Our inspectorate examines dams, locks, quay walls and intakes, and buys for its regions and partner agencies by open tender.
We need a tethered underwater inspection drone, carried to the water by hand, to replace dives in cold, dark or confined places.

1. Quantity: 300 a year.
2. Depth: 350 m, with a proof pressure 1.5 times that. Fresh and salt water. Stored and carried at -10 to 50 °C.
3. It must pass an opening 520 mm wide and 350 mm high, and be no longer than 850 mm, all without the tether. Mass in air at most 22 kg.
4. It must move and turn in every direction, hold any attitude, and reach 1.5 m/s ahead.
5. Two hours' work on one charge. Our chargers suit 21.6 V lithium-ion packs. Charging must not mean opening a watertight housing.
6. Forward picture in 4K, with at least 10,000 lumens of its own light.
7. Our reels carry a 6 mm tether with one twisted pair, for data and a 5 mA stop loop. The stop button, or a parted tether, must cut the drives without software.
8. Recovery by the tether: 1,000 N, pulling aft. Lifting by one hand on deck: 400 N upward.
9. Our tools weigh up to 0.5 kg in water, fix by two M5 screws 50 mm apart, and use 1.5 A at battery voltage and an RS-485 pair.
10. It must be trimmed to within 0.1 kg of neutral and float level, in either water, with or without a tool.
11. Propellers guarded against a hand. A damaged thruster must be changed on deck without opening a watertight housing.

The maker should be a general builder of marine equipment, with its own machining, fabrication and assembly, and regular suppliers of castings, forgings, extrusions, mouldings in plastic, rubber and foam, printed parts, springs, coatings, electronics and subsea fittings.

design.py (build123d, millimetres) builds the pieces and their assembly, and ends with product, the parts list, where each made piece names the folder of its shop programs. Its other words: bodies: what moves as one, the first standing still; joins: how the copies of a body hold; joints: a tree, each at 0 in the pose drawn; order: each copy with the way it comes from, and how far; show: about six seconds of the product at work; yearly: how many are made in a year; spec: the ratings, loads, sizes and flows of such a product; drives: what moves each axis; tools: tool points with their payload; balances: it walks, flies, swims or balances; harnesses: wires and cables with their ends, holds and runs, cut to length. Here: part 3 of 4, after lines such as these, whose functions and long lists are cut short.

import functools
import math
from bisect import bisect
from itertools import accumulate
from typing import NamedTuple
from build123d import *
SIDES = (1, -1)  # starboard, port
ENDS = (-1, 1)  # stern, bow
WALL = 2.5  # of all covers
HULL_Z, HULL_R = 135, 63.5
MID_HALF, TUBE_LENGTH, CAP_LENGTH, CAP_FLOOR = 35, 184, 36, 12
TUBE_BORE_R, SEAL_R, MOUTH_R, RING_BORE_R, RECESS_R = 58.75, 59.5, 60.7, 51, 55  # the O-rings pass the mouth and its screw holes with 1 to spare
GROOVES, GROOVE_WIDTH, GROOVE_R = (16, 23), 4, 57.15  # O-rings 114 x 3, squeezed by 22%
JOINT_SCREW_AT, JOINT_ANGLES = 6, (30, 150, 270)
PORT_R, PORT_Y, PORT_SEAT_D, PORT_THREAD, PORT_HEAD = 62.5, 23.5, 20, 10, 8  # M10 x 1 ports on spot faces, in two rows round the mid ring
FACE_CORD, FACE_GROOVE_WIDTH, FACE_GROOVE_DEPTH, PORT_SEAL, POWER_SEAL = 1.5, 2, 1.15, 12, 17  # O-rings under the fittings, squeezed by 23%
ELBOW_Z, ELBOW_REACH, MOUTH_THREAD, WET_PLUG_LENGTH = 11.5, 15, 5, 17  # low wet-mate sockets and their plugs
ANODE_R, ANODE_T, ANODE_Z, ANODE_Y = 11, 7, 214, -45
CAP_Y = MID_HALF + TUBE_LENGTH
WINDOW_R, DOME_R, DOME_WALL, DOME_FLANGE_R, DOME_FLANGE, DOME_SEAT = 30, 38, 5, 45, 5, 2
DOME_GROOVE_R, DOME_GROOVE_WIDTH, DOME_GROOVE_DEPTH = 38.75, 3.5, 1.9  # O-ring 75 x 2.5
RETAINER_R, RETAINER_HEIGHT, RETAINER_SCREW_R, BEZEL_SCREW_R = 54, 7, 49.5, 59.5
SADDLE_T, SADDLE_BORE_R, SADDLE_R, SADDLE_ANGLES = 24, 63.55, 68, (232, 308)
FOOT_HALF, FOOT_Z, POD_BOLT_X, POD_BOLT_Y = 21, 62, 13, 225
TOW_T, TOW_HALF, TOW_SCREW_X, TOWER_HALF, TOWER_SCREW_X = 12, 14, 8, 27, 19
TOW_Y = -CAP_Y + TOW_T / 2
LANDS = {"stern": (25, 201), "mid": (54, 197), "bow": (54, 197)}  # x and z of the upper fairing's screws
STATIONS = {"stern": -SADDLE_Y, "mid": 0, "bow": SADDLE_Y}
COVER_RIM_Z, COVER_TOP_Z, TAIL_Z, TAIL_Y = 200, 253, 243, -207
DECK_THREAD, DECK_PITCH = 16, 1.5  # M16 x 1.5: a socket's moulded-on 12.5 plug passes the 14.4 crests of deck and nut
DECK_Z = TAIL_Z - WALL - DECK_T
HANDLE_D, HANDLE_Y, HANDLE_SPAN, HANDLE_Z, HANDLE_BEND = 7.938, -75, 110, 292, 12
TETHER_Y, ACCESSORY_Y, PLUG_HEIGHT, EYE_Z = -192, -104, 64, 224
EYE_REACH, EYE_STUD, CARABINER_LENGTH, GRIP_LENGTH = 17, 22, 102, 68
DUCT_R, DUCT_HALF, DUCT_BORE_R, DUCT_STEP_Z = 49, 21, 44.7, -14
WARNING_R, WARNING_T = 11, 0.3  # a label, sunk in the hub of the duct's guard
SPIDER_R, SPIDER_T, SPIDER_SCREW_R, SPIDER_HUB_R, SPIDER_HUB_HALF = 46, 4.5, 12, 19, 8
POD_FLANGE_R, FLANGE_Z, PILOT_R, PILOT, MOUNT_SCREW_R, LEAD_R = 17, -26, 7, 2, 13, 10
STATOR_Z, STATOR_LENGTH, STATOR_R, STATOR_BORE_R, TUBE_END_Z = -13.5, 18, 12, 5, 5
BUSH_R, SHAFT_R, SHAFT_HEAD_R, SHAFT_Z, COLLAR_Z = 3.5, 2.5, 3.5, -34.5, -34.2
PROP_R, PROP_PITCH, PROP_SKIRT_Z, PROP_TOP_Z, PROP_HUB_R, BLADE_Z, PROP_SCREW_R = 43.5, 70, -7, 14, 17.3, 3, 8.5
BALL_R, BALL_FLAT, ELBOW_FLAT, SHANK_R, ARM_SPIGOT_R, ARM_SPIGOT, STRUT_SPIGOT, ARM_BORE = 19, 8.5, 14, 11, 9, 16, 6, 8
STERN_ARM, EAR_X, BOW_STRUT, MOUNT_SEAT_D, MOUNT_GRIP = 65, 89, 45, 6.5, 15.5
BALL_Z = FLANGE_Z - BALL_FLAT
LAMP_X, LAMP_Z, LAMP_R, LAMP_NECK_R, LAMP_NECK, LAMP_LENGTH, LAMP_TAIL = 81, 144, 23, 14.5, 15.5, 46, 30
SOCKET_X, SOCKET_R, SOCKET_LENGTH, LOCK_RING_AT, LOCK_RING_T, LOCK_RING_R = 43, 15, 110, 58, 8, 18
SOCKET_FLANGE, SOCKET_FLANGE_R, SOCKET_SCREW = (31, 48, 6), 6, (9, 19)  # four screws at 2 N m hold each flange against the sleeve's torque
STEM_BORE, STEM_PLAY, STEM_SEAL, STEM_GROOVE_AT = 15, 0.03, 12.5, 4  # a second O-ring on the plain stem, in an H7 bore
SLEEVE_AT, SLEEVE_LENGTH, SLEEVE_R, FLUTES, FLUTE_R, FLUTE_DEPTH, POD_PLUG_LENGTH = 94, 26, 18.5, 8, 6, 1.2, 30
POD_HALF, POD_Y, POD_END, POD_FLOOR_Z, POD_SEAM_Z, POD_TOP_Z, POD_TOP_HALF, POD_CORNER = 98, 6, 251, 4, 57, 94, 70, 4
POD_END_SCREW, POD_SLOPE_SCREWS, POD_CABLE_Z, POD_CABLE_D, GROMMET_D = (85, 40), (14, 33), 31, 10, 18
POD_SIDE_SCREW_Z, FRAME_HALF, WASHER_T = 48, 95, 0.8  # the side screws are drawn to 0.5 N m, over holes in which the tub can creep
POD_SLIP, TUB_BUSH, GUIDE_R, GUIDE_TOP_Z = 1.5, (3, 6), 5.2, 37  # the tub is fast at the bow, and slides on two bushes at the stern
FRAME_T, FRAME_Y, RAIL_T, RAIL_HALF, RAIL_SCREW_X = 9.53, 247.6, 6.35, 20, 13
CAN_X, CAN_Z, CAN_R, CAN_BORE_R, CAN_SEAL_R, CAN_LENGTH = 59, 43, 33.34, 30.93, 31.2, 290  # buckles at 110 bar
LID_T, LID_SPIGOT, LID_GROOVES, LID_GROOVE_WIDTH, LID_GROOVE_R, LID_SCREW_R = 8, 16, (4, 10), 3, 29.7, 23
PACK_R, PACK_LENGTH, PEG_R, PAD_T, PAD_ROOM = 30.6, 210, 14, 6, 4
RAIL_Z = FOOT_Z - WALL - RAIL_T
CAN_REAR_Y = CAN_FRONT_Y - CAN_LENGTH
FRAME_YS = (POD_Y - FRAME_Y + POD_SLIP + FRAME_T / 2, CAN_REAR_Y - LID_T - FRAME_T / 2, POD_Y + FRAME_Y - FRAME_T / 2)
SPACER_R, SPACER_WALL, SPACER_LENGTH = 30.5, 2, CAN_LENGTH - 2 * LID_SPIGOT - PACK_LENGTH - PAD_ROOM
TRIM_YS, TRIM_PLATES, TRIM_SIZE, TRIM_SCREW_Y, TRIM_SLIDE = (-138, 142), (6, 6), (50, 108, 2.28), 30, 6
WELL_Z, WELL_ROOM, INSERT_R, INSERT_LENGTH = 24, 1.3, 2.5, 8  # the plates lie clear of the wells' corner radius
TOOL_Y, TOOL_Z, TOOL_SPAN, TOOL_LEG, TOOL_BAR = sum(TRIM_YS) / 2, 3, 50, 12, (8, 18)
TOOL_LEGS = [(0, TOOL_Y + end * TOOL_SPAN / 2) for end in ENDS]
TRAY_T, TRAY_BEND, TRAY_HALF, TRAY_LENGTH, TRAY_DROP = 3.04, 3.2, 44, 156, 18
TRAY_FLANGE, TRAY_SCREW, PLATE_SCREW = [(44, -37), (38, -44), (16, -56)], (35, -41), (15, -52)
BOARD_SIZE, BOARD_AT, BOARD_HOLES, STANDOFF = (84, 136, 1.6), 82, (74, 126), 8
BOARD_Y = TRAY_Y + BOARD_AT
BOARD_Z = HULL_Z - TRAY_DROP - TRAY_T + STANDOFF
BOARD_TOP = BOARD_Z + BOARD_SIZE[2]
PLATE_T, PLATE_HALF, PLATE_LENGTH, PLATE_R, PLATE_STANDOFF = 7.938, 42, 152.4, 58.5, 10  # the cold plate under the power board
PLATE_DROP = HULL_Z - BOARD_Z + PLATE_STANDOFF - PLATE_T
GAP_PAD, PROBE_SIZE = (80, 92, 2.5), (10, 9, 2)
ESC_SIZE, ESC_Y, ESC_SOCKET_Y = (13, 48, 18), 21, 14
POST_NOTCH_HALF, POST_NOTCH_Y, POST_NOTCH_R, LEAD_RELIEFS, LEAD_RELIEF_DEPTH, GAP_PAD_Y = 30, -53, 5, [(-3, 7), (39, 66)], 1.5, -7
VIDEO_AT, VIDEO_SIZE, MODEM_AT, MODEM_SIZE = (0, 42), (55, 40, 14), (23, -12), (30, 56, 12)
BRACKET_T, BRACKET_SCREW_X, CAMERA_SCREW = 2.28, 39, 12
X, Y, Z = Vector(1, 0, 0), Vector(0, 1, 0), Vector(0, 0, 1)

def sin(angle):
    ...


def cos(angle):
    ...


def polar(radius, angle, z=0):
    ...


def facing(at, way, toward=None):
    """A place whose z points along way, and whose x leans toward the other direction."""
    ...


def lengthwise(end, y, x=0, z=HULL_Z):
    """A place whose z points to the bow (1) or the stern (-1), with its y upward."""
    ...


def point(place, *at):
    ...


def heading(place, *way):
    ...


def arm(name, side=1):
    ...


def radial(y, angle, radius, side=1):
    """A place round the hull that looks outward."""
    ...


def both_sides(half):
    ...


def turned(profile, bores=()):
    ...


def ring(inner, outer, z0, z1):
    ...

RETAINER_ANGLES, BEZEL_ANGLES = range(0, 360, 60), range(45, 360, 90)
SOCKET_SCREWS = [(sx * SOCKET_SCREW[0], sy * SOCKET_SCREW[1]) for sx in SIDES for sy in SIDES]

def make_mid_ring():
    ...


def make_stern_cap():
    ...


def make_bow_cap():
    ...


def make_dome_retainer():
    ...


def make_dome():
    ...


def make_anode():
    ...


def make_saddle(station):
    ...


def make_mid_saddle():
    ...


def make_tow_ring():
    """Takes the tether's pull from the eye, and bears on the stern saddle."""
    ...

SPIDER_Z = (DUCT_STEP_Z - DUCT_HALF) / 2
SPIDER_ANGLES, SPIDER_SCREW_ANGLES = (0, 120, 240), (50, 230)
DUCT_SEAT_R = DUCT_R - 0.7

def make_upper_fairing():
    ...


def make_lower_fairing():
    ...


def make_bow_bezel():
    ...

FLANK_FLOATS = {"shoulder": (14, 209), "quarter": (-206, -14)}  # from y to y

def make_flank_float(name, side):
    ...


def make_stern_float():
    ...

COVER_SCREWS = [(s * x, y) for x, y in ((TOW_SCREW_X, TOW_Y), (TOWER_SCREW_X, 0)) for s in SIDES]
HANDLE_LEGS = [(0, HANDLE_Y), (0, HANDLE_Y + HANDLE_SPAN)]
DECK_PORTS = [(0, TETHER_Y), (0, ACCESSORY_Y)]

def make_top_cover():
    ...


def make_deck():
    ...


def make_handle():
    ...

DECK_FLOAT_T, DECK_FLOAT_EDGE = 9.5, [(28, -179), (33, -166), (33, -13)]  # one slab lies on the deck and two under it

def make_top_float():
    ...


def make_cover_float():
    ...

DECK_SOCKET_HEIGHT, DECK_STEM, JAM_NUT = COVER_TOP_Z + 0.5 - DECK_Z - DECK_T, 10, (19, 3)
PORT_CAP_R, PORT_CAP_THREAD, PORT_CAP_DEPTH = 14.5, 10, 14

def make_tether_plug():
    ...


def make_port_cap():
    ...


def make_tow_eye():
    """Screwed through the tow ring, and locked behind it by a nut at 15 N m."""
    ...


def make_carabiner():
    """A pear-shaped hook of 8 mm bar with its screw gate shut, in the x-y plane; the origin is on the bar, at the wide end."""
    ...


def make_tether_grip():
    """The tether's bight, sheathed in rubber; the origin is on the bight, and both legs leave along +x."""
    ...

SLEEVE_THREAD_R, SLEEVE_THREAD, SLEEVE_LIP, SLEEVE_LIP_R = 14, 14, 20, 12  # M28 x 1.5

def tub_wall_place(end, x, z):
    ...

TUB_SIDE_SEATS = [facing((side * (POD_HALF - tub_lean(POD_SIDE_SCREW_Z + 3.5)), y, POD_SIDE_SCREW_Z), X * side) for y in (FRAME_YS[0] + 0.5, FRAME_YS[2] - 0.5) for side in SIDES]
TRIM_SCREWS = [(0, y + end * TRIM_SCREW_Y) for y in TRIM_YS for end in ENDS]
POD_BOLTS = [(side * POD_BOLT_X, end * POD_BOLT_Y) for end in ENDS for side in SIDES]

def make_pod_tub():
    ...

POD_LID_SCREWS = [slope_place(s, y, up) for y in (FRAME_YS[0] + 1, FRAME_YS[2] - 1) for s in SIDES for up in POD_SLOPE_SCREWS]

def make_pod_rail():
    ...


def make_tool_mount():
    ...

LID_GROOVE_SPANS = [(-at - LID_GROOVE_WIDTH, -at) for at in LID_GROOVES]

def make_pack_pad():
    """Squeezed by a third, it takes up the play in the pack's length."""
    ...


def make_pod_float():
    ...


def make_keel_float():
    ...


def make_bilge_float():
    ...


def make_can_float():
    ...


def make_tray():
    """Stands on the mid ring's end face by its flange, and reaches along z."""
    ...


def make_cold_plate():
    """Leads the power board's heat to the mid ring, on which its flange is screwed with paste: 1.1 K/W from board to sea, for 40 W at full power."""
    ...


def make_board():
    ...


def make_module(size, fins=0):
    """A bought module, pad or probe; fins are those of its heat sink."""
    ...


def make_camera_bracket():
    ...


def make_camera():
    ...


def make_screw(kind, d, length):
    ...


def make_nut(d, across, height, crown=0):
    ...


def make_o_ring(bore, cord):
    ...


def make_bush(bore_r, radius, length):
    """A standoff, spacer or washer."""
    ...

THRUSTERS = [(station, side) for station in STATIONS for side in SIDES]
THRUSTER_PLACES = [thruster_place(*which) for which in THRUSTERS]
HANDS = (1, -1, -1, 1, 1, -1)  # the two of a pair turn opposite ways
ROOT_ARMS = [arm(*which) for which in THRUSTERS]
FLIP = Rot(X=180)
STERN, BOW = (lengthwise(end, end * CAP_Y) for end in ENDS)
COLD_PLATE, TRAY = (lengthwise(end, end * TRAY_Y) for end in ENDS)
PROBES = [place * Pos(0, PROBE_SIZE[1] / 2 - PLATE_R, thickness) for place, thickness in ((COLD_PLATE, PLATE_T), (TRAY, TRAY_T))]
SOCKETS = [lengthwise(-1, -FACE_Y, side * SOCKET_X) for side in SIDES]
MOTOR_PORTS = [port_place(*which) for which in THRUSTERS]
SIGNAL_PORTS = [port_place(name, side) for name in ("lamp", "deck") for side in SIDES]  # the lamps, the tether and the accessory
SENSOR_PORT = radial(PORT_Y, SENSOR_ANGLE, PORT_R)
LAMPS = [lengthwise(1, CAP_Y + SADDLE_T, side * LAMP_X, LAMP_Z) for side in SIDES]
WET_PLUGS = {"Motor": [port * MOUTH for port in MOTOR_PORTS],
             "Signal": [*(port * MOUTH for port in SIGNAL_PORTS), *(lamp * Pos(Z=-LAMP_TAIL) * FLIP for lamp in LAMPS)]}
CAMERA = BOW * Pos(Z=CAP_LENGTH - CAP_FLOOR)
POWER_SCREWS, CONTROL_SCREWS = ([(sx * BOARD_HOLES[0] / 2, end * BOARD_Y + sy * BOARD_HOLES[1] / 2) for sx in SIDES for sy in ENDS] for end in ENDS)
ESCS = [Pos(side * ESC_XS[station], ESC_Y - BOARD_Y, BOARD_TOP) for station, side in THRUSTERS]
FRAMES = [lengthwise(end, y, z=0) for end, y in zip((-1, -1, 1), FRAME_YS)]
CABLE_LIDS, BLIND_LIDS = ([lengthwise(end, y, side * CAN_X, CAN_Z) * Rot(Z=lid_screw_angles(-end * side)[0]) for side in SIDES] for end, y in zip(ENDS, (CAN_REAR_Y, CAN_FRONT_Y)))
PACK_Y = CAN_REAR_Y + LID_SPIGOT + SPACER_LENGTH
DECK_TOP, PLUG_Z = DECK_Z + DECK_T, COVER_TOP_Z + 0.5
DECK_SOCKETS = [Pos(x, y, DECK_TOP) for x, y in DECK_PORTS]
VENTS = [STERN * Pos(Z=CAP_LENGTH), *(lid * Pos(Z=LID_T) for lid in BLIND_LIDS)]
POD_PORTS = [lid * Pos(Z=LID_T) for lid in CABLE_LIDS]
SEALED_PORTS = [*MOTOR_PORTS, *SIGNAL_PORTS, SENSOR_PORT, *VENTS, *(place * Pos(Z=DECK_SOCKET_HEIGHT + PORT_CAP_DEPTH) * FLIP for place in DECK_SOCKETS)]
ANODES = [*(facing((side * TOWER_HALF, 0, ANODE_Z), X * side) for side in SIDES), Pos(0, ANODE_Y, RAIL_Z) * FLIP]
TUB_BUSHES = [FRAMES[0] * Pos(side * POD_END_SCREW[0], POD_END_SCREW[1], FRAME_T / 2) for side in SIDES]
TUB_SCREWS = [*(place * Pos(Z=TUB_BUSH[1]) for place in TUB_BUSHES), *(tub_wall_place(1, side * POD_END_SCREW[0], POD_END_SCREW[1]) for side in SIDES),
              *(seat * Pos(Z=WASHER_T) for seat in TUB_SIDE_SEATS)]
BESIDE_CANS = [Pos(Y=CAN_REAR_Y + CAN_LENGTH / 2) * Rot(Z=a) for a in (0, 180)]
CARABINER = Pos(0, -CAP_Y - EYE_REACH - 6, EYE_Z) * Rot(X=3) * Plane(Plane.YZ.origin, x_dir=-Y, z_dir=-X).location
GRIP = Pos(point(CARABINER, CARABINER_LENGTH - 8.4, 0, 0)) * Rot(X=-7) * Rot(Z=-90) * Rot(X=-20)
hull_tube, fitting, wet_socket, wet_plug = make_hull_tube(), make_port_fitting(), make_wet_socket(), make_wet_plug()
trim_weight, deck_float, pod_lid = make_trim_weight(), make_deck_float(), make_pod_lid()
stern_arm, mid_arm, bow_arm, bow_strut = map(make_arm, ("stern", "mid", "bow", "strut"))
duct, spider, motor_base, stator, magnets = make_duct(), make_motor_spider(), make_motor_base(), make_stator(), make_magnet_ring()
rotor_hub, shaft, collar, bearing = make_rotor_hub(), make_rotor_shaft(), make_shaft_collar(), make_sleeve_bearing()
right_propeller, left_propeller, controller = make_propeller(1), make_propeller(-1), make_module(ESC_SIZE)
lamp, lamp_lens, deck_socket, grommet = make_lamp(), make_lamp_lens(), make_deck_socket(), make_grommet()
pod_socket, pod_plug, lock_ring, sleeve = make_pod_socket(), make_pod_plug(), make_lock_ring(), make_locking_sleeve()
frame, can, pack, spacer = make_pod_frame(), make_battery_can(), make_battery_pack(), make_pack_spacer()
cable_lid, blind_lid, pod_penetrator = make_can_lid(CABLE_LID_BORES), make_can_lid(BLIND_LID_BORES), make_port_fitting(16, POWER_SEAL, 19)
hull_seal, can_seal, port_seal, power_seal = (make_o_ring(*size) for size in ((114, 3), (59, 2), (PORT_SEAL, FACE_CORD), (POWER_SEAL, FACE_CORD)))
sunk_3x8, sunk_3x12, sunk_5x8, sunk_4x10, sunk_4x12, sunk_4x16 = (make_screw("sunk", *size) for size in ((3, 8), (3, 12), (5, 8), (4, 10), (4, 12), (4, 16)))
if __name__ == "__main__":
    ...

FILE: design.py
    button_3x6, button_3x8, button_4x8, button_4x12, button_4x16 = (make_screw("button", *size) for size in ((3, 6), (3, 8), (4, 8), (4, 12), (4, 16)))
    cap_3x20, cap_4x12, cap_5x16 = (make_screw("cap", *size) for size in ((3, 20), (4, 12), (5, 16)))
    set_screw, tapping_screw = make_screw("set", 3, 3), make_screw("pan", 2.9, 9.5)
    assembly = Compound(children=[
        lengthwise(1, 0) * make_mid_ring(),  # Mid ring-1
        *[lengthwise(end, end * MID_HALF) * hull_tube for end in ENDS],  # Hull tube
        STERN * make_stern_cap(),  # Stern cap-1
        BOW * make_bow_cap(),  # Bow cap-1
        *[lengthwise(1, end * (y + way * (at + GROOVE_WIDTH / 2))) * hull_seal for y, way in ((MID_HALF, 1), (CAP_Y, -1)) for end in ENDS for at in GROOVES],  # Hull seal
        *[radial(y, a, HULL_R - 0.1) * sunk_3x8 for y in (-MID_HALF - JOINT_SCREW_AT, MID_HALF + JOINT_SCREW_AT, CAP_Y - JOINT_SCREW_AT) for a in JOINT_ANGLES],  # Tube screw
        BOW * Pos(Z=CAP_LENGTH - DOME_SEAT) * make_dome(),  # Dome window-1
        BOW * Pos(Z=CAP_LENGTH - DOME_SEAT - DOME_GROOVE_DEPTH / 2) * make_o_ring(75, 2.5),  # Dome seal-1
        BOW * Pos(Z=CAP_LENGTH) * make_dome_retainer(),  # Dome retainer-1
        *[BOW * Pos(polar(RETAINER_SCREW_R, a, CAP_LENGTH + RETAINER_HEIGHT)) * sunk_3x12 for a in RETAINER_ANGLES],  # Retainer screw
        *[place * wet_socket for place in MOTOR_PORTS],  # Motor socket
        *[place * wet_socket for place in SIGNAL_PORTS],  # Signal socket
        *[place * wet_plug for place in WET_PLUGS["Motor"]],  # Motor plug
        *[place * wet_plug for place in WET_PLUGS["Signal"]],  # Signal plug
        SENSOR_PORT * fitting,  # Depth sensor-1
        *[place * fitting for place in VENTS],  # Vacuum plug
        *[place * Pos(Z=FACE_GROOVE_DEPTH / 2) * port_seal for place in SEALED_PORTS],  # Port seal
        *[place * Pos(Z=FACE_GROOVE_DEPTH / 2) * power_seal for place in SOCKETS + POD_PORTS],  # Power port seal
        *[place * Pos(Z=-STEM_GROOVE_AT - FACE_GROOVE_WIDTH / 2) * make_o_ring(STEM_SEAL, FACE_CORD) for place in SOCKETS],  # Stem seal
        CAMERA * Pos(Z=-BRACKET_T) * make_camera_bracket(),  # Camera bracket-1
        CAMERA * make_camera(),  # Camera-1
        *[CAMERA * Pos(s * CAMERA_SCREW, s * CAMERA_SCREW, -BRACKET_T) * FLIP * make_screw("cap", 2, 6) for s in SIDES],  # Camera screw
        *[CAMERA * Pos(s * BRACKET_SCREW_X, 0, -BRACKET_T) * FLIP * button_3x6 for s in SIDES],  # Bracket screw
        TRAY * make_tray(),  # Tray-1
        *[TRAY * Pos(x, y, TRAY_T) * button_3x8 for x, y in both_sides([TRAY_SCREW])],  # Tray screw
        COLD_PLATE * make_cold_plate(),  # Cold plate-1
        *[COLD_PLATE * Pos(x, y, PLATE_T) * make_screw("cap", 3, 16) for x, y in both_sides([TRAY_SCREW, PLATE_SCREW])],  # Cold plate screw
        Pos(0, GAP_PAD_Y - BOARD_Y, HULL_Z - PLATE_DROP) * make_module(GAP_PAD),  # Thermal pad-1
        *[place * make_module(PROBE_SIZE) for place in PROBES],  # Leak probe
        *[Pos(x, y, BOARD_Z - STANDOFF) * make_bush(1.5, 2.1, STANDOFF) for x, y in CONTROL_SCREWS],  # Standoff
        *[Pos(x, y, BOARD_Z - PLATE_STANDOFF) * make_bush(1.5, 2.1, PLATE_STANDOFF) for x, y in POWER_SCREWS],  # Cold plate standoff
        *[Pos(x, y, BOARD_TOP) * button_3x8 for x, y in POWER_SCREWS + CONTROL_SCREWS],  # Board screw
        Pos(0, -BOARD_Y, BOARD_Z) * make_board(),  # Power board-1
        Pos(0, BOARD_Y, BOARD_Z) * make_board(),  # Control board-1
        *[place * controller for place in ESCS],  # Speed controller
        Pos(VIDEO_AT[0], BOARD_Y + VIDEO_AT[1], BOARD_TOP) * make_module(VIDEO_SIZE, 10),  # Video processor-1
        Pos(MODEM_AT[0], BOARD_Y + MODEM_AT[1], BOARD_TOP) * make_module(MODEM_SIZE),  # Tether modem-1
        STERN * make_saddle("stern"),  # Stern saddle-1
        lengthwise(-1, SADDLE_T / 2) * make_mid_saddle(),  # Mid saddle-1
        BOW * make_saddle("bow"),  # Bow saddle-1
        *[radial(y, a, SADDLE_R - 0.2) * sunk_4x10 for y in STATIONS.values() for a in SADDLE_ANGLES],  # Saddle screw
        *[place * make_anode() for place in ANODES],  # Anode
        *[place * Pos(Z=ANODE_T) * sunk_4x12 for place in ANODES],  # Anode screw
        STERN * Pos(Z=-TOW_T) * make_tow_ring(),  # Tow ring-1
        *[radial(TOW_Y, a, SADDLE_R - 0.5) * sunk_3x12 for a in JOINT_ANGLES],  # Tow ring screw
        *[arm("stern", s).place * stern_arm for s in SIDES],  # Stern arm
        *[arm("mid", s).place * mid_arm for s in SIDES],  # Mid arm
        *[arm("bow", s).place * bow_arm for s in SIDES],  # Bow arm
        *[arm("strut", s).place * bow_strut for s in SIDES],  # Bow strut
        *[facing(a.shoulder - a.out * (ARM_SPIGOT / 2), Y if a.ball.Y > 0 else -Y) * Pos(Z=SADDLE_T / 2) * sunk_5x8 for a in ROOT_ARMS],  # Arm key screw
        *[place * motor_base for place in THRUSTER_PLACES],  # Motor base
        *[place * at * bearing for place in THRUSTER_PLACES for at in (Pos(Z=FLANGE_Z - PILOT) * FLIP, Pos(Z=TUBE_END_Z))],  # Sleeve bearing
        *[place * stator for place in THRUSTER_PLACES],  # Motor stator
        *[place * magnets for place in THRUSTER_PLACES],  # Motor rotor
        *[place * rotor_hub for place in THRUSTER_PLACES],  # Rotor hub
        *[place * shaft for place in THRUSTER_PLACES],  # Rotor shaft
        *[place * Pos(Z=COLLAR_Z) * collar for place in THRUSTER_PLACES],  # Shaft collar
        *[place * facing((-SHAFT_R - 3, 0, COLLAR_Z + 2.5), -X) * set_screw for place in THRUSTER_PLACES],  # Collar screw
        *[place * right_propeller for place, hand in zip(THRUSTER_PLACES, HANDS) if hand > 0],  # Right propeller
        *[place * left_propeller for place, hand in zip(THRUSTER_PLACES, HANDS) if hand < 0],  # Left propeller
        *[place * Pos(s * PROP_SCREW_R, 0, PROP_TOP_Z) * button_3x6 for place in THRUSTER_PLACES for s in SIDES],  # Propeller screw
        *[place * spider for place in THRUSTER_PLACES],  # Motor spider
        *[place * Pos(polar(SPIDER_SCREW_R, a, SPIDER_T - DUCT_HALF)) * button_3x8 for place in THRUSTER_PLACES for a in SPIDER_SCREW_ANGLES],  # Spider screw
        *[place * Pos(Z=DUCT_HALF) * turned(ring(0, WARNING_R, -WARNING_T, 0)) for place in THRUSTER_PLACES],  # Duct warning
        *[place * duct for place in THRUSTER_PLACES],  # Duct
        *[place * facing(polar(DUCT_SEAT_R, a, SPIDER_Z), polar(1, a)) * tapping_screw for place in THRUSTER_PLACES for a in SPIDER_ANGLES],  # Duct screw
        *[place * Pos(0, s * MOUNT_SCREW_R, FLANGE_Z - MOUNT_GRIP) * FLIP * cap_3x20 for place in THRUSTER_PLACES for s in SIDES],  # Thruster screw
        *[place * lamp for place in LAMPS],  # Lamp
        *[place * lamp_lens for place in LAMPS],  # Lamp lens
        Pos() * make_flank_float("shoulder", 1),  # Starboard shoulder float-1
        Pos() * make_flank_float("shoulder", -1),  # Port shoulder float-1
        Pos() * make_flank_float("quarter", 1),  # Starboard quarter float-1
        Pos() * make_flank_float("quarter", -1),  # Port quarter float-1
        Pos() * make_stern_float(),  # Stern float-1
        Pos() * make_lower_fairing(),  # Lower fairing-1
        Pos() * make_upper_fairing(),  # Upper fairing-1
        Pos() * make_bow_bezel(),  # Bow bezel-1
        *[Pos(0, y, FOOT_Z - WALL) * FLIP * button_4x8 for y in STATIONS.values()],  # Keel screw
        *[Pos(s * x, STATIONS[station], z + WALL) * button_4x8 for station, (x, z) in LANDS.items() for s in SIDES],  # Fairing screw
        *[BOW * Pos(polar(BEZEL_SCREW_R, a, CAP_LENGTH + WALL)) * button_3x8 for a in BEZEL_ANGLES],  # Bezel screw
        Pos(Z=DECK_Z) * make_deck(),  # Deck-1
        Pos() * make_top_cover(),  # Top cover-1
        Pos() * make_top_float(),  # Top float-1
        *[Pos(Z=z) * deck_float for z in (DECK_TOP, DECK_Z - DECK_FLOAT_T, DECK_Z - 2 * DECK_FLOAT_T)],  # Deck float
        Pos(Z=DECK_TOP) * make_cover_float(),  # Cover float-1
        *[Pos(x, y, TAIL_Z) * button_4x16 for x, y in COVER_SCREWS],  # Cover screw

        Pos(0, HANDLE_Y, DECK_TOP) * make_handle(),  # Handle-1
        *[Pos(x, y, DECK_Z) * FLIP * cap_5x16 for x, y in HANDLE_LEGS],  # Handle screw
        DECK_SOCKETS[0] * deck_socket,  # Tether socket-1
        DECK_SOCKETS[1] * deck_socket,  # Accessory socket-1
        *[Pos(x, y, DECK_Z) * FLIP * make_nut(DECK_THREAD, *JAM_NUT) for x, y in DECK_PORTS],  # Jam nut
        Pos(0, ACCESSORY_Y, PLUG_Z) * make_port_cap(),  # Mount cap-1
        Pos(0, TETHER_Y, PLUG_Z) * make_tether_plug(),  # Tether plug-1
        lengthwise(-1, -CAP_Y, z=EYE_Z) * make_tow_eye(),  # Tow eye-1
        lengthwise(1, TOW_T - CAP_Y, z=EYE_Z) * Rot(Z=30) * make_nut(8, 13, 6.8, 2.4),  # Tow eye nut-1
        CARABINER * make_carabiner(),  # Carabiner-1
        GRIP * make_tether_grip(),  # Tether grip-1
        *[place * pod_socket for place in SOCKETS],  # Pod socket
        *[place * Pos(x, y, SOCKET_FLANGE[2]) * cap_4x12 for place in SOCKETS for x, y in SOCKET_SCREWS],  # Flange screw
        *[place * Pos(Z=LOCK_RING_AT) * lock_ring for place in SOCKETS],  # Lock ring
        *[place * Pos(Z=SOCKET_LENGTH) * pod_plug for place in SOCKETS],  # Pod plug
        *[place * Pos(Z=SLEEVE_AT) * sleeve for place in SOCKETS],  # Locking sleeve
        Pos(Z=RAIL_Z) * make_pod_rail(),  # Pod rail-1
        *[place * frame for place in FRAMES],  # Pod frame
        *[Pos(s * RAIL_SCREW_X, y, RAIL_Z + RAIL_T) * sunk_4x12 for y in FRAME_YS[::2] for s in SIDES],  # Rail screw
        *[Pos(s * RAIL_SCREW_X, FRAME_YS[1], RAIL_Z + RAIL_T) * button_4x12 for s in SIDES],  # Frame screw
        facing((0, TOOL_Y, 0), X) * make_tool_mount(),  # Tool mount-1
        *[Pos(x, y, RAIL_Z + RAIL_T) * sunk_4x16 for x, y in TOOL_LEGS],  # Tool mount screw
        *[Pos(x, y, RAIL_Z) * FLIP * cap_5x16 for x, y in POD_BOLTS],  # Pod bolt
        *[lengthwise(1, CAN_REAR_Y, s * CAN_X, CAN_Z) * can for s in SIDES],  # Battery can
        *[place * cable_lid for place in CABLE_LIDS],  # Cable lid
        *[place * blind_lid for place in BLIND_LIDS],  # Blind lid
        *[place * Pos(Z=sum(span) / 2) * can_seal for place in CABLE_LIDS + BLIND_LIDS for span in LID_GROOVE_SPANS],  # Can seal
        *[place * Pos(s * LID_SCREW_R, 0, LID_T + FRAME_T) * sunk_4x16 for place in CABLE_LIDS + BLIND_LIDS for s in SIDES],  # Can screw
        *[place * pod_penetrator for place in POD_PORTS],  # Pod penetrator
        *[place * Pos(Z=-LID_SPIGOT - PACK_LENGTH) * pack for place in BLIND_LIDS],  # Battery pack
        *[lengthwise(-1, PACK_Y, s * CAN_X, CAN_Z) * spacer for s in SIDES],  # Pack spacer
        *[lengthwise(1, PACK_Y + (PAD_ROOM - PAD_T) / 2, s * CAN_X, CAN_Z) * make_pack_pad() for s in SIDES],  # Pack pad
        *[Pos(0, y, WELL_Z - (n + 1) * TRIM_SIZE[2]) * trim_weight for y, plates in zip(TRIM_YS, TRIM_PLATES) for n in range(plates)],  # Trim weight
        *[Pos(x, y, WELL_Z) * FLIP * turned(ring(2, INSERT_R, -INSERT_LENGTH, 0)) for x, y in TRIM_SCREWS],  # Trim insert
        *[Pos(x, y, WELL_Z - TRIM_PLATES[n // 2] * TRIM_SIZE[2]) * FLIP * make_screw("button", 4, 25) for n, (x, y) in enumerate(TRIM_SCREWS)],  # Trim screw
        Pos() * make_pod_float(),  # Pod float-1
        Pos() * make_keel_float(),  # Keel float-1
        *[place * make_bilge_float() for place in BESIDE_CANS],  # Bilge float
        *[place * make_can_float() for place in BESIDE_CANS],  # Can float
        Pos() * make_pod_tub(),  # Pod tub-1
        *[Pos(Y=POD_Y) * Rot(Z=a) * pod_lid for a in (0, 180)],  # Pod lid
        *[place * make_bush(2.1, *TUB_BUSH) for place in TUB_BUSHES],  # Tub bush
        *[place * make_bush(2.15, 4.5, WASHER_T) for place in TUB_SIDE_SEATS],  # Tub washer
        *[place * cap_4x12 for place in TUB_SCREWS],  # Tub screw
        *[place * button_3x8 for place in POD_LID_SCREWS],  # Pod lid screw
        *[tub_wall_place(-1, s * CAN_X, POD_CABLE_Z) * grommet for s in SIDES],  # Grommet
    ])


# ---------------------------------------------------------------- the product

def names(piece, first, last=None):
    return [f"{piece}-{n}" for n in range(first, (last or first) + 1)]


def share(piece, n, each):
    """The copies that belong to the nth of several like groups."""
    return names(piece, each * (n - 1) + 1, each * n)


def put(copies, way=None, travel=30):
    step = {"put": [copies] if isinstance(copies, str) else copies}
    return step if way is None else {**step, "from": list(way), "travel": travel}


def group(name, steps, way, travel):
    return [{"group": name, "steps": steps}, put("@" + name, way, travel)]


def round_hull(copies, angles):
    return [put(copy, (cos(a), 0, sin(a)), 20) for copy, a in zip(copies, angles)]


def thread(male, d, pitch, start, end):
    start, end = (list(p) if isinstance(p, (tuple, Vector)) else [0, 0, p] for p in (start, end))
    return {"male": male, "d": d, "pitch": pitch, "from": start, "to": end}


def made(material, finish, *pieces):
    return {name: {"folder": name.lower().replace(" ", "_"), "material": material, "finish": finish} for name in pieces}


def bought(what, material, finish, grams, *threads):
    return {"bought": what, "material": material, "finish": finish, "grams": grams, "threads": list(threads)}


def wet_mate(kind, pins):
    mouth = thread(True, 10, 1, (ELBOW_REACH - MOUTH_THREAD - 2, 0, ELBOW_Z), (ELBOW_REACH, 0, ELBOW_Z))
    return {f"{kind} socket": bought(f"wet-mate bulkhead socket with swivel elbow, {pins}, M10 x 1", ALUMINIUM, ANODISED, 9, thread(True, 10, 1, 0, -PORT_THREAD), mouth),
            f"{kind} plug": bought(f"wet-mate plug, {pins}, overmoulded, with locking ring and two O-rings", "PA6", BLACK, 4, thread(False, 10, 1, 0, -MOUTH_THREAD))}


def screws(size, *pieces, locked=True):
    """All are A4-70; the nylon patch, unlike a liquid lock, leaves the covers' plastic unharmed. Wet threads in aluminium get jointing compound."""
    return {name: {"bought": size + " with locking patch" * locked, "material": STAINLESS, "finish": "stainless steel"} for name in pieces}


ALUMINIUM, STAINLESS = "aluminium 6061-T6", "stainless steel 316"
ANODISED, BLACK, RED = "#20232a anodised", "#1c1e24 plastic", "#d22c26 plastic"
SIDE_NAMES = {1: "starboard", -1: "port"}
AXES = [f"{SIDE_NAMES[side]} {station} propeller" for station, side in THRUSTERS]
PROPELLERS = [f"{'Right' if hand > 0 else 'Left'} propeller-{HANDS[:n].count(hand)}" for n, hand in enumerate(HANDS, 1)]
MOTOR = "frameless brushless outrunner motor 2418, 21.6 V 200 W, twelve poles, epoxy sealed, sensorless"
LAMP = "subsea LED lamp 24 V 50 W 6000 lm with dimming driver and wet-mate socket"


def thruster_steps(n):
    place = THRUSTER_PLACES[n - 1]
    out = heading(place, Z)
    inner, outer = share("Sleeve bearing", n, 2)
    rotor = [put(f"Rotor hub-{n}"), put(f"Rotor shaft-{n}", out, 55), put(f"Motor rotor-{n}", -out, 50)]
    steps = [put(f"Motor base-{n}"), put(inner, -out), put(f"Motor spider-{n}", out, 40), put(share("Spider screw", n, 2), out, 40),
             put(f"Motor stator-{n}", out), put(outer, out),
             *group(f"rotor {n}", rotor, out, 60), put(f"Shaft collar-{n}", -out), put(f"Collar screw-{n}", heading(place, -X)),
             put(PROPELLERS[n - 1], out, 40), put(share("Propeller screw", n, 2), out), put(f"Duct-{n}", out, 60), put(f"Duct warning-{n}", out),
             *(put(screw, heading(place, polar(1, a))) for screw, a in zip(share("Duct screw", n, 3), SPIDER_ANGLES))]
    return [*group(f"thruster {n}", steps, out, 40), put(share("Thruster screw", n, 2), -out, 22)]


def leg_steps(n):
    """A thruster is built on its arm at the bench, where its lead is threaded, soldered to the plug's pins and moulded over; the leg is the spare part."""
    (station, side), pair = THRUSTERS[n - 1], 2 - n % 2
    steps = [put(f"{station.title()} arm-{pair}"), *([put(f"Bow strut-{pair}", arm("strut", side).out)] if station == "bow" else []), *thruster_steps(n)]
    return [*group(f"leg {n}", steps, arm(station, side).out, 30), put(f"Arm key screw-{n}", Y if station == "bow" else -Y), plug_in("Motor", n)]


def plug_in(kind, n):
    return put(f"{kind} plug-{n}", heading(WET_PLUGS[kind][n - 1], Z), 7)


def sealed(copy, seal, way):
    """A fitting goes in with its O-ring."""
    return group(f"{copy} with seal", [put(copy), put(seal, -way)], way, 30)


def pod_socket_steps(n):
    steps = [put(f"Pod socket-{n}"), put(f"Power port seal-{n}", Y), put(f"Stem seal-{n}", Y)]
    return [*group(f"pod socket {n}", steps, -Y, 70), put(share("Flange screw", n, 4), -Y, 50)]


def saddle_steps(station, way):
    return [put(f"{station.title()} saddle-1", way, 90), *round_hull(share("Saddle screw", list(STATIONS).index(station) + 1, 2), SADDLE_ANGLES)]


def can_steps(n):
    blind = [put(f"Blind lid-{n}"), *sealed(f"Vacuum plug-{n + 1}", f"Port seal-{n + 12}", Y), *(put(seal, -Y) for seal in share("Can seal", n + 2, 2)), put(f"Battery pack-{n}", -Y)]
    cable = [put(f"Cable lid-{n}"), *(put(seal, Y) for seal in share("Can seal", n, 2)), *sealed(f"Pod penetrator-{n}", f"Power port seal-{n + 2}", -Y)]
    return group(f"can {n}", [put(f"Battery can-{n}"), *group(f"blind lid {n}", blind, Y, 240),
                              put(f"Pack pad-{n}", -Y, 80), put(f"Pack spacer-{n}", -Y, 80), *group(f"cable lid {n}", cable, -Y, 30)], -Y, 30)


RING_FITTINGS = [*names("Motor socket", 1, 6), *names("Signal socket", 1, 4), "Depth sensor-1"]
ORDER = [
    put("Mid ring-1"), *saddle_steps("mid", -Y),
    *(step for n, (copy, place) in enumerate(zip(RING_FITTINGS, SEALED_PORTS), 1) for step in sealed(copy, f"Port seal-{n}", heading(place, Z))),
    *(put(f"{piece}-{n}", X * side) for n, side in enumerate(SIDES, 1) for piece in ("Anode", "Anode screw")),
    *(put(f"Hull seal-{n}", Y * end) for n, end in zip((1, 2, 3, 4), (-1, -1, 1, 1))),
    *group("power stage", [put("Cold plate-1"), put(names("Cold plate standoff", 1, 4), -Z), put("Leak probe-1", -Y), put("Thermal pad-1", Z),
                           *group("power board", [put("Power board-1"), put(names("Speed controller", 1, 6), Z)], Z, 30), put(share("Board screw", 1, 4), Z)], -Y, 30),
    put(names("Cold plate screw", 1, 4), -Y),
    *group("fore tray", [put("Tray-1"), put(names("Standoff", 1, 4), -Z), put("Leak probe-2", Y),
                         *group("control board", [put("Control board-1"), put(["Video processor-1", "Tether modem-1"], Z)], Z, 30), put(share("Board screw", 2, 4), Z)], Y, 30),
    put(names("Tray screw", 1, 2), Y),
    put("Hull tube-2", Y, 200), *round_hull(share("Tube screw", 2, 3), JOINT_ANGLES),
    *group("bow end", [put("Bow cap-1"), *saddle_steps("bow", Y),
                       *group("camera", [put("Camera bracket-1"), put("Camera-1", Y), put(names("Camera screw", 1, 2), -Y)], -Y, 100),
                       put(names("Bracket screw", 1, 2), -Y, 70), put("Dome seal-1", Y), put("Dome window-1", Y), put("Dome retainer-1", Y, 50),
                       put(names("Retainer screw", 1, 6), Y), put("Hull seal-7", -Y), put("Hull seal-8", -Y)], Y, 45),
    *round_hull(share("Tube screw", 3, 3), JOINT_ANGLES),
    put("Hull tube-1", -Y, 200), *round_hull(share("Tube screw", 1, 3), JOINT_ANGLES), put("Tow ring-1", -Y),
    *group("stern end", [put("Stern cap-1"), *saddle_steps("stern", -Y), *sealed("Vacuum plug-1", "Port seal-12", -Y), put("Stern float-1", -Y),
                         *pod_socket_steps(1), *pod_socket_steps(2), put("Hull seal-5", Y), put("Hull seal-6", Y)], -Y, 45),
    *round_hull(names("Tow ring screw", 1, 3), JOINT_ANGLES),
    put("Bow bezel-1", Y, 60), put(names("Bezel screw", 1, 4), Y),
    *(put([f"Lamp-{n}", f"Lamp lens-{n}"], Y, 60) for n in (1, 2)), *(plug_in("Signal", n) for n in (1, 2, 5, 6)),
    *(put(f"{SIDE_NAMES[side].title()} {name} float-1", X * side, 60) for name in FLANK_FLOATS for side in SIDES),
    *(step for n in range(1, 7) for step in leg_steps(n)),
    put("Lower fairing-1", -Z, 150), put(names("Keel screw", 1, 3), -Z),
    put("Upper fairing-1", Z, 150), put(names("Fairing screw", 1, 6), Z), put("Tow eye-1", -Y), put("Tow eye nut-1", Y),
    # Each deck socket's lead goes plug first through cover, deck, nut and floats. The finished module is held over the hull while both are plugged in
    {"group": "top module", "steps": [
        put("Top cover-1"), *group("deck", [put("Deck-1"), put(["Deck float-1", "Cover float-1"], Z)], -Z, 60), put("Handle-1", Z), put(names("Handle screw", 1, 2), -Z, 60),
        put(["Tether socket-1", "Accessory socket-1"], Z), put(names("Jam nut", 1, 2), -Z, 50), put(names("Port seal", 15, 16), Z),
        put(["Top float-1", "Deck float-2"], -Z, 60), put("Deck float-3", -Z, 60), put("Mount cap-1", Z)]},
    plug_in("Signal", 3), plug_in("Signal", 4), put("@top module", Z, 60),
    put(names("Cover screw", 1, 4), Z),
    *group("pod", [put("Pod frame-3"), *can_steps(1), *can_steps(2), put(names("Can screw", 5, 8), Y), put("Pod frame-2", -Y), put(names("Can screw", 1, 4), -Y),
                   put("Pod rail-1", Z, 50), put([*names("Rail screw", 3, 4), *names("Frame screw", 1, 2)], Z), put("Pod frame-1", -Z, 60), put(names("Rail screw", 1, 2), Z),
                   put(["Keel float-1", "Anode-3"], -Z, 60), put("Anode screw-3", -Z, 60), put("Tool mount-1", -Z, 60), put(names("Tool mount screw", 1, 2), Z),
                   put(names("Can float", 1, 2), Z),
                   *group("tub", [put("Pod tub-1"), put(names("Trim insert", 1, 4), -Z, 40), put(names("Grommet", 1, 2), Z, 40),
                                  put(["Pod float-1", *names("Bilge float", 1, 2)], Z, 70)], -Z, 100),
                   put(names("Tub bush", 1, 2), -Y), put(names("Tub screw", 1, 2), -Y), put(names("Tub screw", 3, 4), Y), put(names("Pod lid", 1, 2), Z, 60),
                   *(put(copy, heading(seat, Z)) for n, seat in enumerate(TUB_SIDE_SEATS, 1) for copy in (f"Tub washer-{n}", f"Tub screw-{n + 4}")),
                   *(put(f"Pod lid screw-{n}", heading(place, Z)) for n, place in enumerate(POD_LID_SCREWS, 1))], -Z, 60),
    put(names("Pod bolt", 1, 4), -Z, 80), put(names("Lock ring", 1, 2), -Y, 60),
    *(put(plate, -Z) for plate in names("Trim weight", 1, sum(TRIM_PLATES))), put(names("Trim screw", 1, 4), -Z, 50),
    # Each sleeve is threaded on its cable before the penetrator is potted, and only run up here
    put(names("Pod plug", 1, 2), -Y), put(names("Locking sleeve", 1, 2), -Y, 70),
    {"put": ["Carabiner-1"], "in_place": "opened"}, {"put": ["Tether grip-1"], "in_place": "threaded"}, put("Tether plug-1", Z),
]

# Supply rails
#   BAT1, BAT2  21.6 V (25.2 V full), 30 A each, by 6 mm2 pod cables and feeds to BT1 and BT2 of the power board. Each has a soldered 40 A fuse, a shunt,
#               and a switch that is also an ideal diode: neither pack feeds the other, nor an open socket
#   VM          60 A (1300 W) from both switches; the controller reads the shunts, and throttles to keep each pack within 30 A.
#               Slowing propellers give back up to 9 J: a comparator then switches two fused 2 ohm brake resistors across it, which hold it under 29 V without firmware
#   +5V         3 A, from either pack through a diode; by the link to the control board, the video processor, the camera and the modem, which take 1.9 A
#   +3V3        0.2 A, from +5V, on the control board; motion controller, attitude sensor, depth sensor and both leak probes
#   ACC         1.5 A from VM behind a 2 A fuse; by the link and the control board, with an RS-485 pair, to the capped socket on the deck
# Each motor has a soldered 15 A fuse and a sensorless speed controller on VM, and is reached by a dry lead, a socket on the mid ring, and its own jacketed cable and plug.
# Each lamp has a 3 A fuse on VM and a dimming line. The tether's one twisted pair carries the modem's data, and 5 mA from the console's stop button.
# Stop: VM is on only while ARM is high. ARM passes an optocoupler that those 5 mA light, so the button or a parted tether cuts the drives without firmware;
# a watchdog resets a hung controller within 0.3 s, which drops ARM too. The two pod plugs isolate the packs, and go to the charger.
# All leads from the mid ring are plugged before the tubes go on. Only the two battery feeds and the camera's cable come with a cap, and plug in at the tube's mouth.
VOLTS, MOTOR_AMPS, PHASE_AMPS, LAMP_AMPS, ACCESSORY_AMPS, PACK_AMPS = 21.6, 9.2, 8, 2.3, 1.5, 30
LINK = ["+5V", "+5V", "GND", "GND", "VSENSE", "LEAK", "AMPS1", "AMPS2", "PWM1", "PWM2", "PWM3", "PWM4", "PWM5", "PWM6", "DIM", "ARM", "GND", "ACC"]
SENSOR_BUS, TETHER_PAIR, ACCESSORY_BUS, PROBE_PAIR = ["+3V3", "SCL", "SDA", "GND"], ["LINE_A", "LINE_B"], ["ACC", "GND", "BUS_A", "BUS_B"], ["LEAK", "GND"]
WIRED = "Tray screw-2"  # the step after which the hull's inside is wired
# Cut lengths of the runs
CUT = {**{f"{lead} lead {n}": [lengths[(n - 1) // 2]] for lead, lengths in (("Motor", (280, 205, 305)), ("Phase", (115, 115, 175))) for n in range(1, 7)},
       "Lamp lead": [150], "Lamp feed": [140], "Battery feed": [175], "Pack lead": [95], "Pod cable 1": [308, 180], "Pod cable 2": [300, 180],
       "Link": [125, 125], "Depth lead": [110], "Probe lead 1": [110], "Probe lead 2": [125], "Camera cable": [160], "Modem lead": [150],
       "Accessory feed": [165], "Deck lead": [175], "Accessory lead": [210], "Tether bight": [378], "Tether": [322]}


def end_on(copy, by, place, at=(0, 0, 0), out=Z, row=Y, **more):
    return {"on": copy, "by": by, "at": list(point(place, *at)), "out": list(heading(place, out)), "row": list(heading(place, row)), **more}


def wet_end(kind, n, by="mould", **more):
    return end_on(f"{kind} plug-{n}", by, WET_PLUGS[kind][n - 1], (0, 0, WET_PLUG_LENGTH), **more)


def dry_end(copy, port):
    return end_on(copy, "lead", port, (0, 0, -PORT_THREAD), -Z, X)


def socket(board, ref):
    """The control board's sockets all differ; like sockets of the power board have like pins."""
    keyed = {"Control": "by series and pin count", "Power": "by label and lead length"}
    return {"board": f"{board} board-1", "ref": ref, "fitted_in_place": True, "keyed": keyed[board]}


def wires(nets, colours, size, amps):
    return [[net, f"a.{pin}", f"b.{pin}", f"{size} {colour}", amps] for pin, (net, colour) in enumerate(zip(nets, colours.split()), 1)]


def cable(kind, d, nets, colours, amps):
    return [{"kind": kind, "d": d, "from": "a", "to": "b", "cores": [[net, str(pin), str(pin), colour, amps] for pin, (net, colour) in enumerate(zip(nets, colours.split()), 1)]}]


def harness(name, after, a, b, way=(), holds=None, cover=None, **conductors):
    """One run from a to b, along the points and holds of its way."""
    lengths, via = iter(CUT.get(name) or CUT[name[:-2]]), ["a"]
    via.append(next(lengths))
    for stop in way:
        via += [stop, next(lengths)] if isinstance(stop, str) else [list(stop)]
    run = {"via": [*via, "b"], **({"cover": cover} if cover else {})}
    return {"name": name, "after": after, "ends": {"a": a, "b": b}, "holds": holds or {}, "runs": [run], **conductors}


def pad(copy, at):
    """A strip of tape over a lead that runs fore and aft."""
    return {"pad": {"by": "tape", "on": copy, "at": list(at), "along": [0, 1, 0]}}


def by_hull(y, angle, radius):
    return tuple(radial(y, angle, radius).position)


def on_side(side, way):
    return [stop if isinstance(stop, str) else (side * stop[0], *stop[1:]) for stop in way]


def motor_harnesses(n):
    (station, side), place, root = THRUSTERS[n - 1], THRUSTER_PLACES[n - 1], ROOT_ARMS[n - 1]
    carrier, phases = arm("strut", side) if station == "bow" else root, [f"M{n}_{phase}" for phase in "UVW"]
    elbow = [root.ball + carrier.out * 8, root.ball - root.out * 8] if station == "bow" else []
    in_arm = [point(place, LEAD_R - 0.5, 0, BALL_Z + 2), carrier.ball - carrier.out * 23, *elbow, root.shoulder - root.out * (ARM_SPIGOT - 6)]
    wet = {"stern": [(-213, -19, 71.3), (-185, -19, 71), (-130, -2, 71), (-85, 11, 73)],
           "mid": [(-18, 35, 68), (-42, 26, 71), (-62, 20, 72), (-79, 33, 73), (-66, 47, 74)],
           "bow": [(213, 36, 68), (165, 54, 67), (108, 54, 67), (70, 48, 73)]}[station]
    dry = {"stern": [(40, -30, 146), (35, -55, 156), (35, -95, 169)], "mid": [(27, -30, 166), (22, -55, 170), (21, -95, 173)],
           "bow": [(26, 16, 164), (10, -15, 158), (7, -55, 168), (7, -95, 175)]}[station]
    plug = end_on(f"Speed controller-{n}", "MR30", ESCS[n - 1], (0, ESC_SOCKET_Y, ESC_SIZE[2]), row=X, fitted_in_place=True, keyed="by label and lead length")
    return [harness(f"Motor lead {n}", f"Thruster screw-{2 * n}", end_on(f"Motor stator-{n}", "lead", place, (LEAD_R - 0.5, 0, FLANGE_Z), -Z),
                    wet_end("Motor", n, "solder", pitch=2, after=f"Motor plug-{n}"), [*in_arm, *on_side(side, [by_hull(*stop) for stop in wet])],
                    cables=cable("3x1 black thin-wall PUR cable", 5.4, phases, "orange yellow white", PHASE_AMPS)),
            harness(f"Phase lead {n}", WIRED, dry_end(f"Motor socket-{n}", MOTOR_PORTS[n - 1]), plug, on_side(side, dry), cover="twisted",
                    wires=wires(phases, "orange yellow white", "AWG16 PTFE", PHASE_AMPS))]


def pack_poles(n):
    """Pin 1 is plus and pin 2 is minus, on every connector from the pack to the power board."""
    return [f"BAT{n}", "GND"]


def side_harnesses(n, side):
    lamp, supply = [f"LAMP{n}", "GND", "DIM"], pack_poles(n)
    battery, lid, x = wires(supply, "red black", "6 mm2 silicone", PACK_AMPS), CABLE_LIDS[n - 1], side * CAN_X
    loop = {1: [(42, -428, 122), (36, -438, 84), (24, -405, 48), (32, -350, 34), (54, -290, 31)],
            -1: [(-44, -422, 121), (-46, -435, 85), (-50, -417, 50), (-54, -372, 33), (-58, -300, 29)]}[side]
    grommet = {"grommet": {"by": f"Grommet-{n}", "at": list(point(tub_wall_place(-1, x, POD_CABLE_Z), 0, 0, -1)), "along": [0, 1, 0], "after": "@tub"}}
    return [
        harness(f"Lamp lead {n}", f"Signal plug-{n + 4}", wet_end("Signal", n + 4), wet_end("Signal", n), on_side(side, [(73, 155, 149), (72, 90, 150)]),
                cables=cable("3x0.34 black PUR cable", 4.7, lamp, "red black yellow", LAMP_AMPS)),
        harness(f"Lamp feed {n}", WIRED, dry_end(f"Signal socket-{n}", SIGNAL_PORTS[n - 1]), socket("Power", f"J{n + 2}"),
                on_side(side, [(36, 14, 140), (27, -40, 138), (24, -72, 150)]), wires=wires(lamp, "red black yellow", "AWG22 PTFE", LAMP_AMPS)),
        harness(f"Battery feed {n}", WIRED, end_on(f"Pod socket-{n}", "lead", SOCKETS[n - 1], (0, 0, -CAP_FLOOR), -Z), socket("Power", f"BT{n}"),
                on_side(side, [(42, -222, 138), (41, -195, 148), (39, -172, 156), (27, -160, 166), (15, -178, 175), (13, -196, 176)]), wires=battery),
        harness(f"Pack lead {n}", f"Pack spacer-{n}", end_on(f"Pod penetrator-{n}", "lead", lid, (0, 0, LID_T - PORT_THREAD), -Z),
                end_on(f"Battery pack-{n}", "XT90", lid, (13, 0, -LID_SPIGOT - SPACER_LENGTH - PAD_ROOM), fitted_in_place=True),
                [point(lid, polar(18, a, z)) for a, z in ((235, -20), (165, -24), (100, -26), (45, -29))], wires=battery),
        harness(f"Pod cable {n}", f"Pod penetrator-{n}", end_on(f"Pod plug-{n}", "mould", SOCKETS[n - 1], (0, 0, SOCKET_LENGTH + POD_PLUG_LENGTH), after=f"Pod plug-{n}"),
                end_on(f"Pod penetrator-{n}", "mould", lid, (0, 0, LID_T + PORT_HEAD)), [*loop, "grommet", (x, -160, 36)], grommet,
                cables=cable("2x6 black thin-wall PUR cable", POD_CABLE_D, supply, "red black", PACK_AMPS)),
    ]


def probe_lead(n, board, way):
    return harness(f"Probe lead {n}", WIRED, end_on(f"Leak probe-{n}", "lead", PROBES[n - 1], (0, PROBE_SIZE[1] / 2, PROBE_SIZE[2] / 2 + 0.4), Y, X), socket(board, "J6"),
                   way, cover="twisted", wires=wires(PROBE_PAIR, "blue black", "AWG26 PTFE", 0.001))


def deck_end(copy, place):
    return end_on(copy, "mould", place, (0, 0, -DECK_STEM), -Z, X)


TETHER = cable("2x0.14 yellow PUR twisted pair cable with aramid", 6, TETHER_PAIR, "white orange", 0.1)
HARNESSES = [
    *(lead for n in range(1, 7) for lead in motor_harnesses(n)),
    *(lead for n, side in enumerate(SIDES, 1) for lead in side_harnesses(n, side)),
    harness("Link", WIRED, socket("Power", "J5"), socket("Control", "J1"), [(0, -67, 146), (0, -38, 108), "pad", (0, 38, 108), (0, 67, 146)],
            pad("Mid ring-1", by_hull(0, 270, RING_BORE_R - 3.6)), "braid",
            wires=wires(LINK, "red red black black orange blue green green white white white white white white yellow violet black brown", "AWG24", ACCESSORY_AMPS)),
    harness("Depth lead", WIRED, dry_end("Depth sensor-1", SENSOR_PORT), socket("Control", "J3"), [(4, 36, 168), (-20, 80, 156)],
            wires=wires(SENSOR_BUS, "red yellow white black", "AWG26", 0.01)),
    probe_lead(1, "Power", [(8, -78, 98), (40, -88, 106), (49, -94, 120), (45, -96, 140)]),
    probe_lead(2, "Control", [(-8, 74, 98), (-42, 98, 107), (-50, 114, 120), (-46, 122, 140)]),
    harness("Camera cable", WIRED, end_on("Camera-1", "USB-C", CAMERA, out=-Z, row=X),
            end_on("Video processor-1", "USB-C", Pos(VIDEO_AT[0], BOARD_Y + VIDEO_AT[1], BOARD_TOP), (0, 1, VIDEO_SIZE[2]), row=X),
            [(-10, 206, 150), (-20, 226, 160), (0, 236, 168), (4, 214, 180), (0, 198, 179)], cables=[{"kind": "USB cable", "d": 2.6, "from": "a", "to": "b", "amps": 0.4}]),
    harness("Modem lead", WIRED, dry_end("Signal socket-3", SIGNAL_PORTS[2]), socket("Control", "J2"), [(14, -8, 174), (20, 40, 173), (24, 80, 156)], cover="twisted",
            wires=wires(TETHER_PAIR, "white orange", "AWG26 PTFE", 0.1)),
    harness("Accessory feed", WIRED, dry_end("Signal socket-4", SIGNAL_PORTS[3]), socket("Control", "J5"), [(-9, -8, 174), (-8, 40, 176), (0, 90, 166)], cover="twisted",
            wires=wires(ACCESSORY_BUS, "brown black green yellow", "AWG24 PTFE", ACCESSORY_AMPS)),
    harness("Deck lead", "Tether socket-1", deck_end("Tether socket-1", DECK_SOCKETS[0]), wet_end("Signal", 3, after="Signal plug-3"),
            [(6, -180, 211), (30, -150, 206), (32, -110, 205), (16, -76, 207)],
            cables=cable("2x0.14 black PUR twisted pair cable", 3.5, TETHER_PAIR, "white orange", 0.1)),
    harness("Accessory lead", "Accessory socket-1", deck_end("Accessory socket-1", DECK_SOCKETS[1]), wet_end("Signal", 4, after="Signal plug-4"),
            [(2, -116, 210), (6, -142, 206), (-12, -162, 205), (-30, -140, 205), (-26, -100, 206), (-15, -72, 207)],
            cables=cable("4x0.25 black PUR twisted pair cable", 4.8, ACCESSORY_BUS, "brown black green yellow", ACCESSORY_AMPS)),
    # The tether is one unbroken cable that runs round the carabiner inside its grip, and on to the reel
    harness("Tether bight", "Tether plug-1", end_on("Tether plug-1", "mould", Pos(0, TETHER_Y, PLUG_Z + PLUG_HEIGHT)), end_on("Tether grip-1", "mould", GRIP, (GRIP_LENGTH, -3.2, 0), X),
            [(0, -220, 344), (0, -280, 347), (0, -398, 303), (0, -455, 258)], cables=TETHER),
    harness("Tether", "Tether plug-1", end_on("Tether grip-1", "mould", GRIP, (GRIP_LENGTH, 3.2, 0), X), {"by": "open", "at": [0, -720, 229], "out": [0, 1, 0]}, cables=TETHER),
]

product = {
    "name": "Tethered underwater inspection drone (ROV)",
    "yearly": 300,
    "pieces": {
        **made(ALUMINIUM, ANODISED, "Mid ring", "Hull tube", "Stern cap", "Bow cap", "Dome retainer", "Stern saddle", "Mid saddle", "Bow saddle", "Tow ring",
               "Stern arm", "Mid arm", "Bow arm", "Bow strut", "Motor base", "Rotor hub", "Deck", "Pod rail", "Pod frame", "Tool mount", "Battery can", "Cable lid", "Blind lid"),
        **made("aluminium 5052-H32", "aluminium", "Tray", "Camera bracket"),
        **made("aluminium 6063-T6", "aluminium", "Cold plate"),
        **made(STAINLESS, "stainless steel", "Rotor shaft", "Handle", "Trim weight"),
        **made("PC-ABS", BLACK, "Upper fairing", "Lower fairing", "Bow bezel", "Top cover", "Pod tub", "Pod lid"),
        **made("PBT-GF30", BLACK, "Right propeller", "Left propeller"),
        **made("PC", BLACK, "Duct", "Motor spider"),
        **made("acetal (POM)", RED, "Lock ring", "Locking sleeve"),
        **made("acetal (POM)", BLACK, "Mount cap"),
        **made("PVC", "grey plastic", "Pack spacer"),
        # The floats are rigid closed-cell polyurethane of 320 kg/m3 under a sealing coat; it crushes at 80 bar, 2.3 times the pressure at 350 m
        **made("foam", "#c9b48a plastic", "Starboard shoulder float", "Port shoulder float", "Starboard quarter float", "Port quarter float", "Pod float",
               "Top float", "Deck float", "Cover float", "Keel float", "Bilge float", "Can float", "Stern float"),
        **made("FR4", "green", "Power board", "Control board"),
        "Dome window": bought("optical glass dome port 76 x 5 with flange", "glass", "clear", 122),
        "Hull seal": {"bought": "ORING 114x3", "material": "rubber NBR"},
        "Can seal": {"bought": "ORING 59x2", "material": "rubber NBR"},
        "Dome seal": {"bought": "ORING 75x2.5", "material": "rubber NBR"},
        "Port seal": {"bought": f"ORING {PORT_SEAL}x{FACE_CORD}", "material": "rubber NBR"},
        "Power port seal": {"bought": f"ORING {POWER_SEAL}x{FACE_CORD}", "material": "rubber NBR"},
        "Stem seal": {"bought": f"ORING {STEM_SEAL}x{FACE_CORD}", "material": "rubber NBR"},
        **wet_mate("Motor", "3 pins 15 A"), **wet_mate("Signal", "4 pins 5 A, keyed for lamp, tether or accessory"),
        "Anode": bought("sacrificial zinc disc anode 22 x 7", "zinc", "zinc", 17),
        "Thermal pad": bought("insulating thermal gap pad 3 W/mK, 80 x 92 x 2.5", "silicone", "grey rubber", 48),
        "Leak probe": bought("self-adhesive leak sensor probe with sponge tip", "FR4", "#2f6fb5 plastic", 0.5),
        "Pod penetrator": bought("potted cable penetrator M16 x 1.5", ALUMINIUM, ANODISED, 14, thread(True, 16, 1.5, 0, -PORT_THREAD)),
        "Depth sensor": bought("depth and temperature sensor 100 bar I2C 3.3 V, ceramic cell in an anodised body, M10 x 1", ALUMINIUM, ANODISED, 8, thread(True, 10, 1, 0, -PORT_THREAD)),
        "Vacuum plug": bought("vacuum test and pressure relief vent M10 x 1", ALUMINIUM, ANODISED, 7, thread(True, 10, 1, 0, -PORT_THREAD)),
        "Camera": bought("4K camera module 5 V 2 W with 166 degree lens", "PC", BLACK, 32,
                         *(thread(False, 2, 0.4, (s * CAMERA_SCREW, s * CAMERA_SCREW, 0), (s * CAMERA_SCREW, s * CAMERA_SCREW, 6)) for s in SIDES)),
        "Speed controller": bought("sensorless reversing speed controller 6S 30 A with current limit, solder-in, cooled through its base, with MR30 socket", ALUMINIUM, "#2850a0 paint", 22),
        "Video processor": bought("4K video encoder module 5 V 5 W with heat sink, solder-in", ALUMINIUM, "aluminium", 45),
        "Tether modem": bought("power-line Ethernet modem module 5 V 2 W, solder-in", "FR4", "tin", 24),
        "Sleeve bearing": bought("flanged polymer sleeve bearing 5 x 7 x 6 for use under water", "acetal (POM)", "#d8d0b0 plastic", 0.3),
        "Motor stator": bought(MOTOR, "epoxy", "copper", 46),
        "Motor rotor": bought(MOTOR, "epoxy", "dark grey paint", 35),
        "Shaft collar": bought("shaft collar 5 x 10 x 5", STAINLESS, "stainless steel", 2.3, thread(False, 3, 0.5, (-5, 0, 2.5), (-SHAFT_R, 0, 2.5))),
        "Lamp": bought(LAMP, ALUMINIUM, ANODISED, 120, thread(True, 14, 1.5, 0, -SADDLE_T), thread(True, 10, 1, -SADDLE_T, -LAMP_TAIL)),
        "Lamp lens": bought(LAMP, "glass", "clear", 15),
        "Duct warning": bought("self-adhesive warning label 22 x 0.3, rotating blades, for use under water", "PC", "#f2c21a plastic", 0.1),
        **dict.fromkeys(("Tether socket", "Accessory socket"),
                        bought("wet-mate bulkhead socket, 4 pins, M16 x 1.5, moulded on its cable", ALUMINIUM, ANODISED, 24, thread(True, DECK_THREAD, DECK_PITCH, 0, -DECK_STEM),
                               thread(True, 20, 1.5, DECK_SOCKET_HEIGHT, DECK_SOCKET_HEIGHT + PORT_CAP_THREAD))),
        "Jam nut": bought("thin gland lock nut M16 x 1.5", STAINLESS, "stainless steel", 3, thread(False, DECK_THREAD, DECK_PITCH, 0, JAM_NUT[1])),
        "Tether plug": bought("wet-mate tether plug, 4 pins, with locking ring, boot and two O-rings", "PA6", BLACK, 30, thread(False, 20, 1.5, 0, 10)),
        "Tow eye": bought("round pad eye 32 with M8 x 22 stud", STAINLESS, "stainless steel", 46, thread(True, 8, 1.25, 0, -EYE_STUD)),
        "Carabiner": bought("screw-gate carabiner 8 x 110", STAINLESS, "stainless steel", 95),

        "Tether grip": bought("tether strain relief loop, aramid cord in rubber", "rubber EPDM", "black rubber", 16),
        "Pod socket": bought("wet-mate power bulkhead socket, 2 keyed pins 40 A, with four-hole flange and 15 mm stem", ALUMINIUM, ANODISED, 160,
                             thread(True, 2 * SOCKET_R, 1.5, LOCK_RING_AT, LOCK_RING_AT + LOCK_RING_T + 24), thread(True, 2 * SLEEVE_THREAD_R, 1.5, SLEEVE_AT - 2, SOCKET_LENGTH)),
        "Pod plug": bought("wet-mate power plug, 2 pins 40 A, overmoulded, with two O-rings", "PA6", BLACK, 30),
        "Battery pack": bought("lithium-ion battery 6S3P 21.6 V 9 Ah 194 Wh, 45 A, with protection, fuse and thermistor", "PVC", "#2f6fb5 plastic", 900),
        "Tub bush": bought("plain spacer 4.2 x 6 x 6", STAINLESS, "stainless steel", 0.7),
        "Pack pad": bought("EPDM sponge washer 53 x 61 x 6", "foam", "black rubber", 0.7),
        "Grommet": bought("split cable grommet 10 x 18", "rubber EPDM", "black rubber", 1.5),
        **screws("ISO10642 M3x8", "Tube screw"), **screws("ISO10642 M3x12", "Tow ring screw", "Retainer screw"),
        **screws("ISO10642 M5x8", "Arm key screw"), **screws("ISO10642 M4x10", "Saddle screw"),
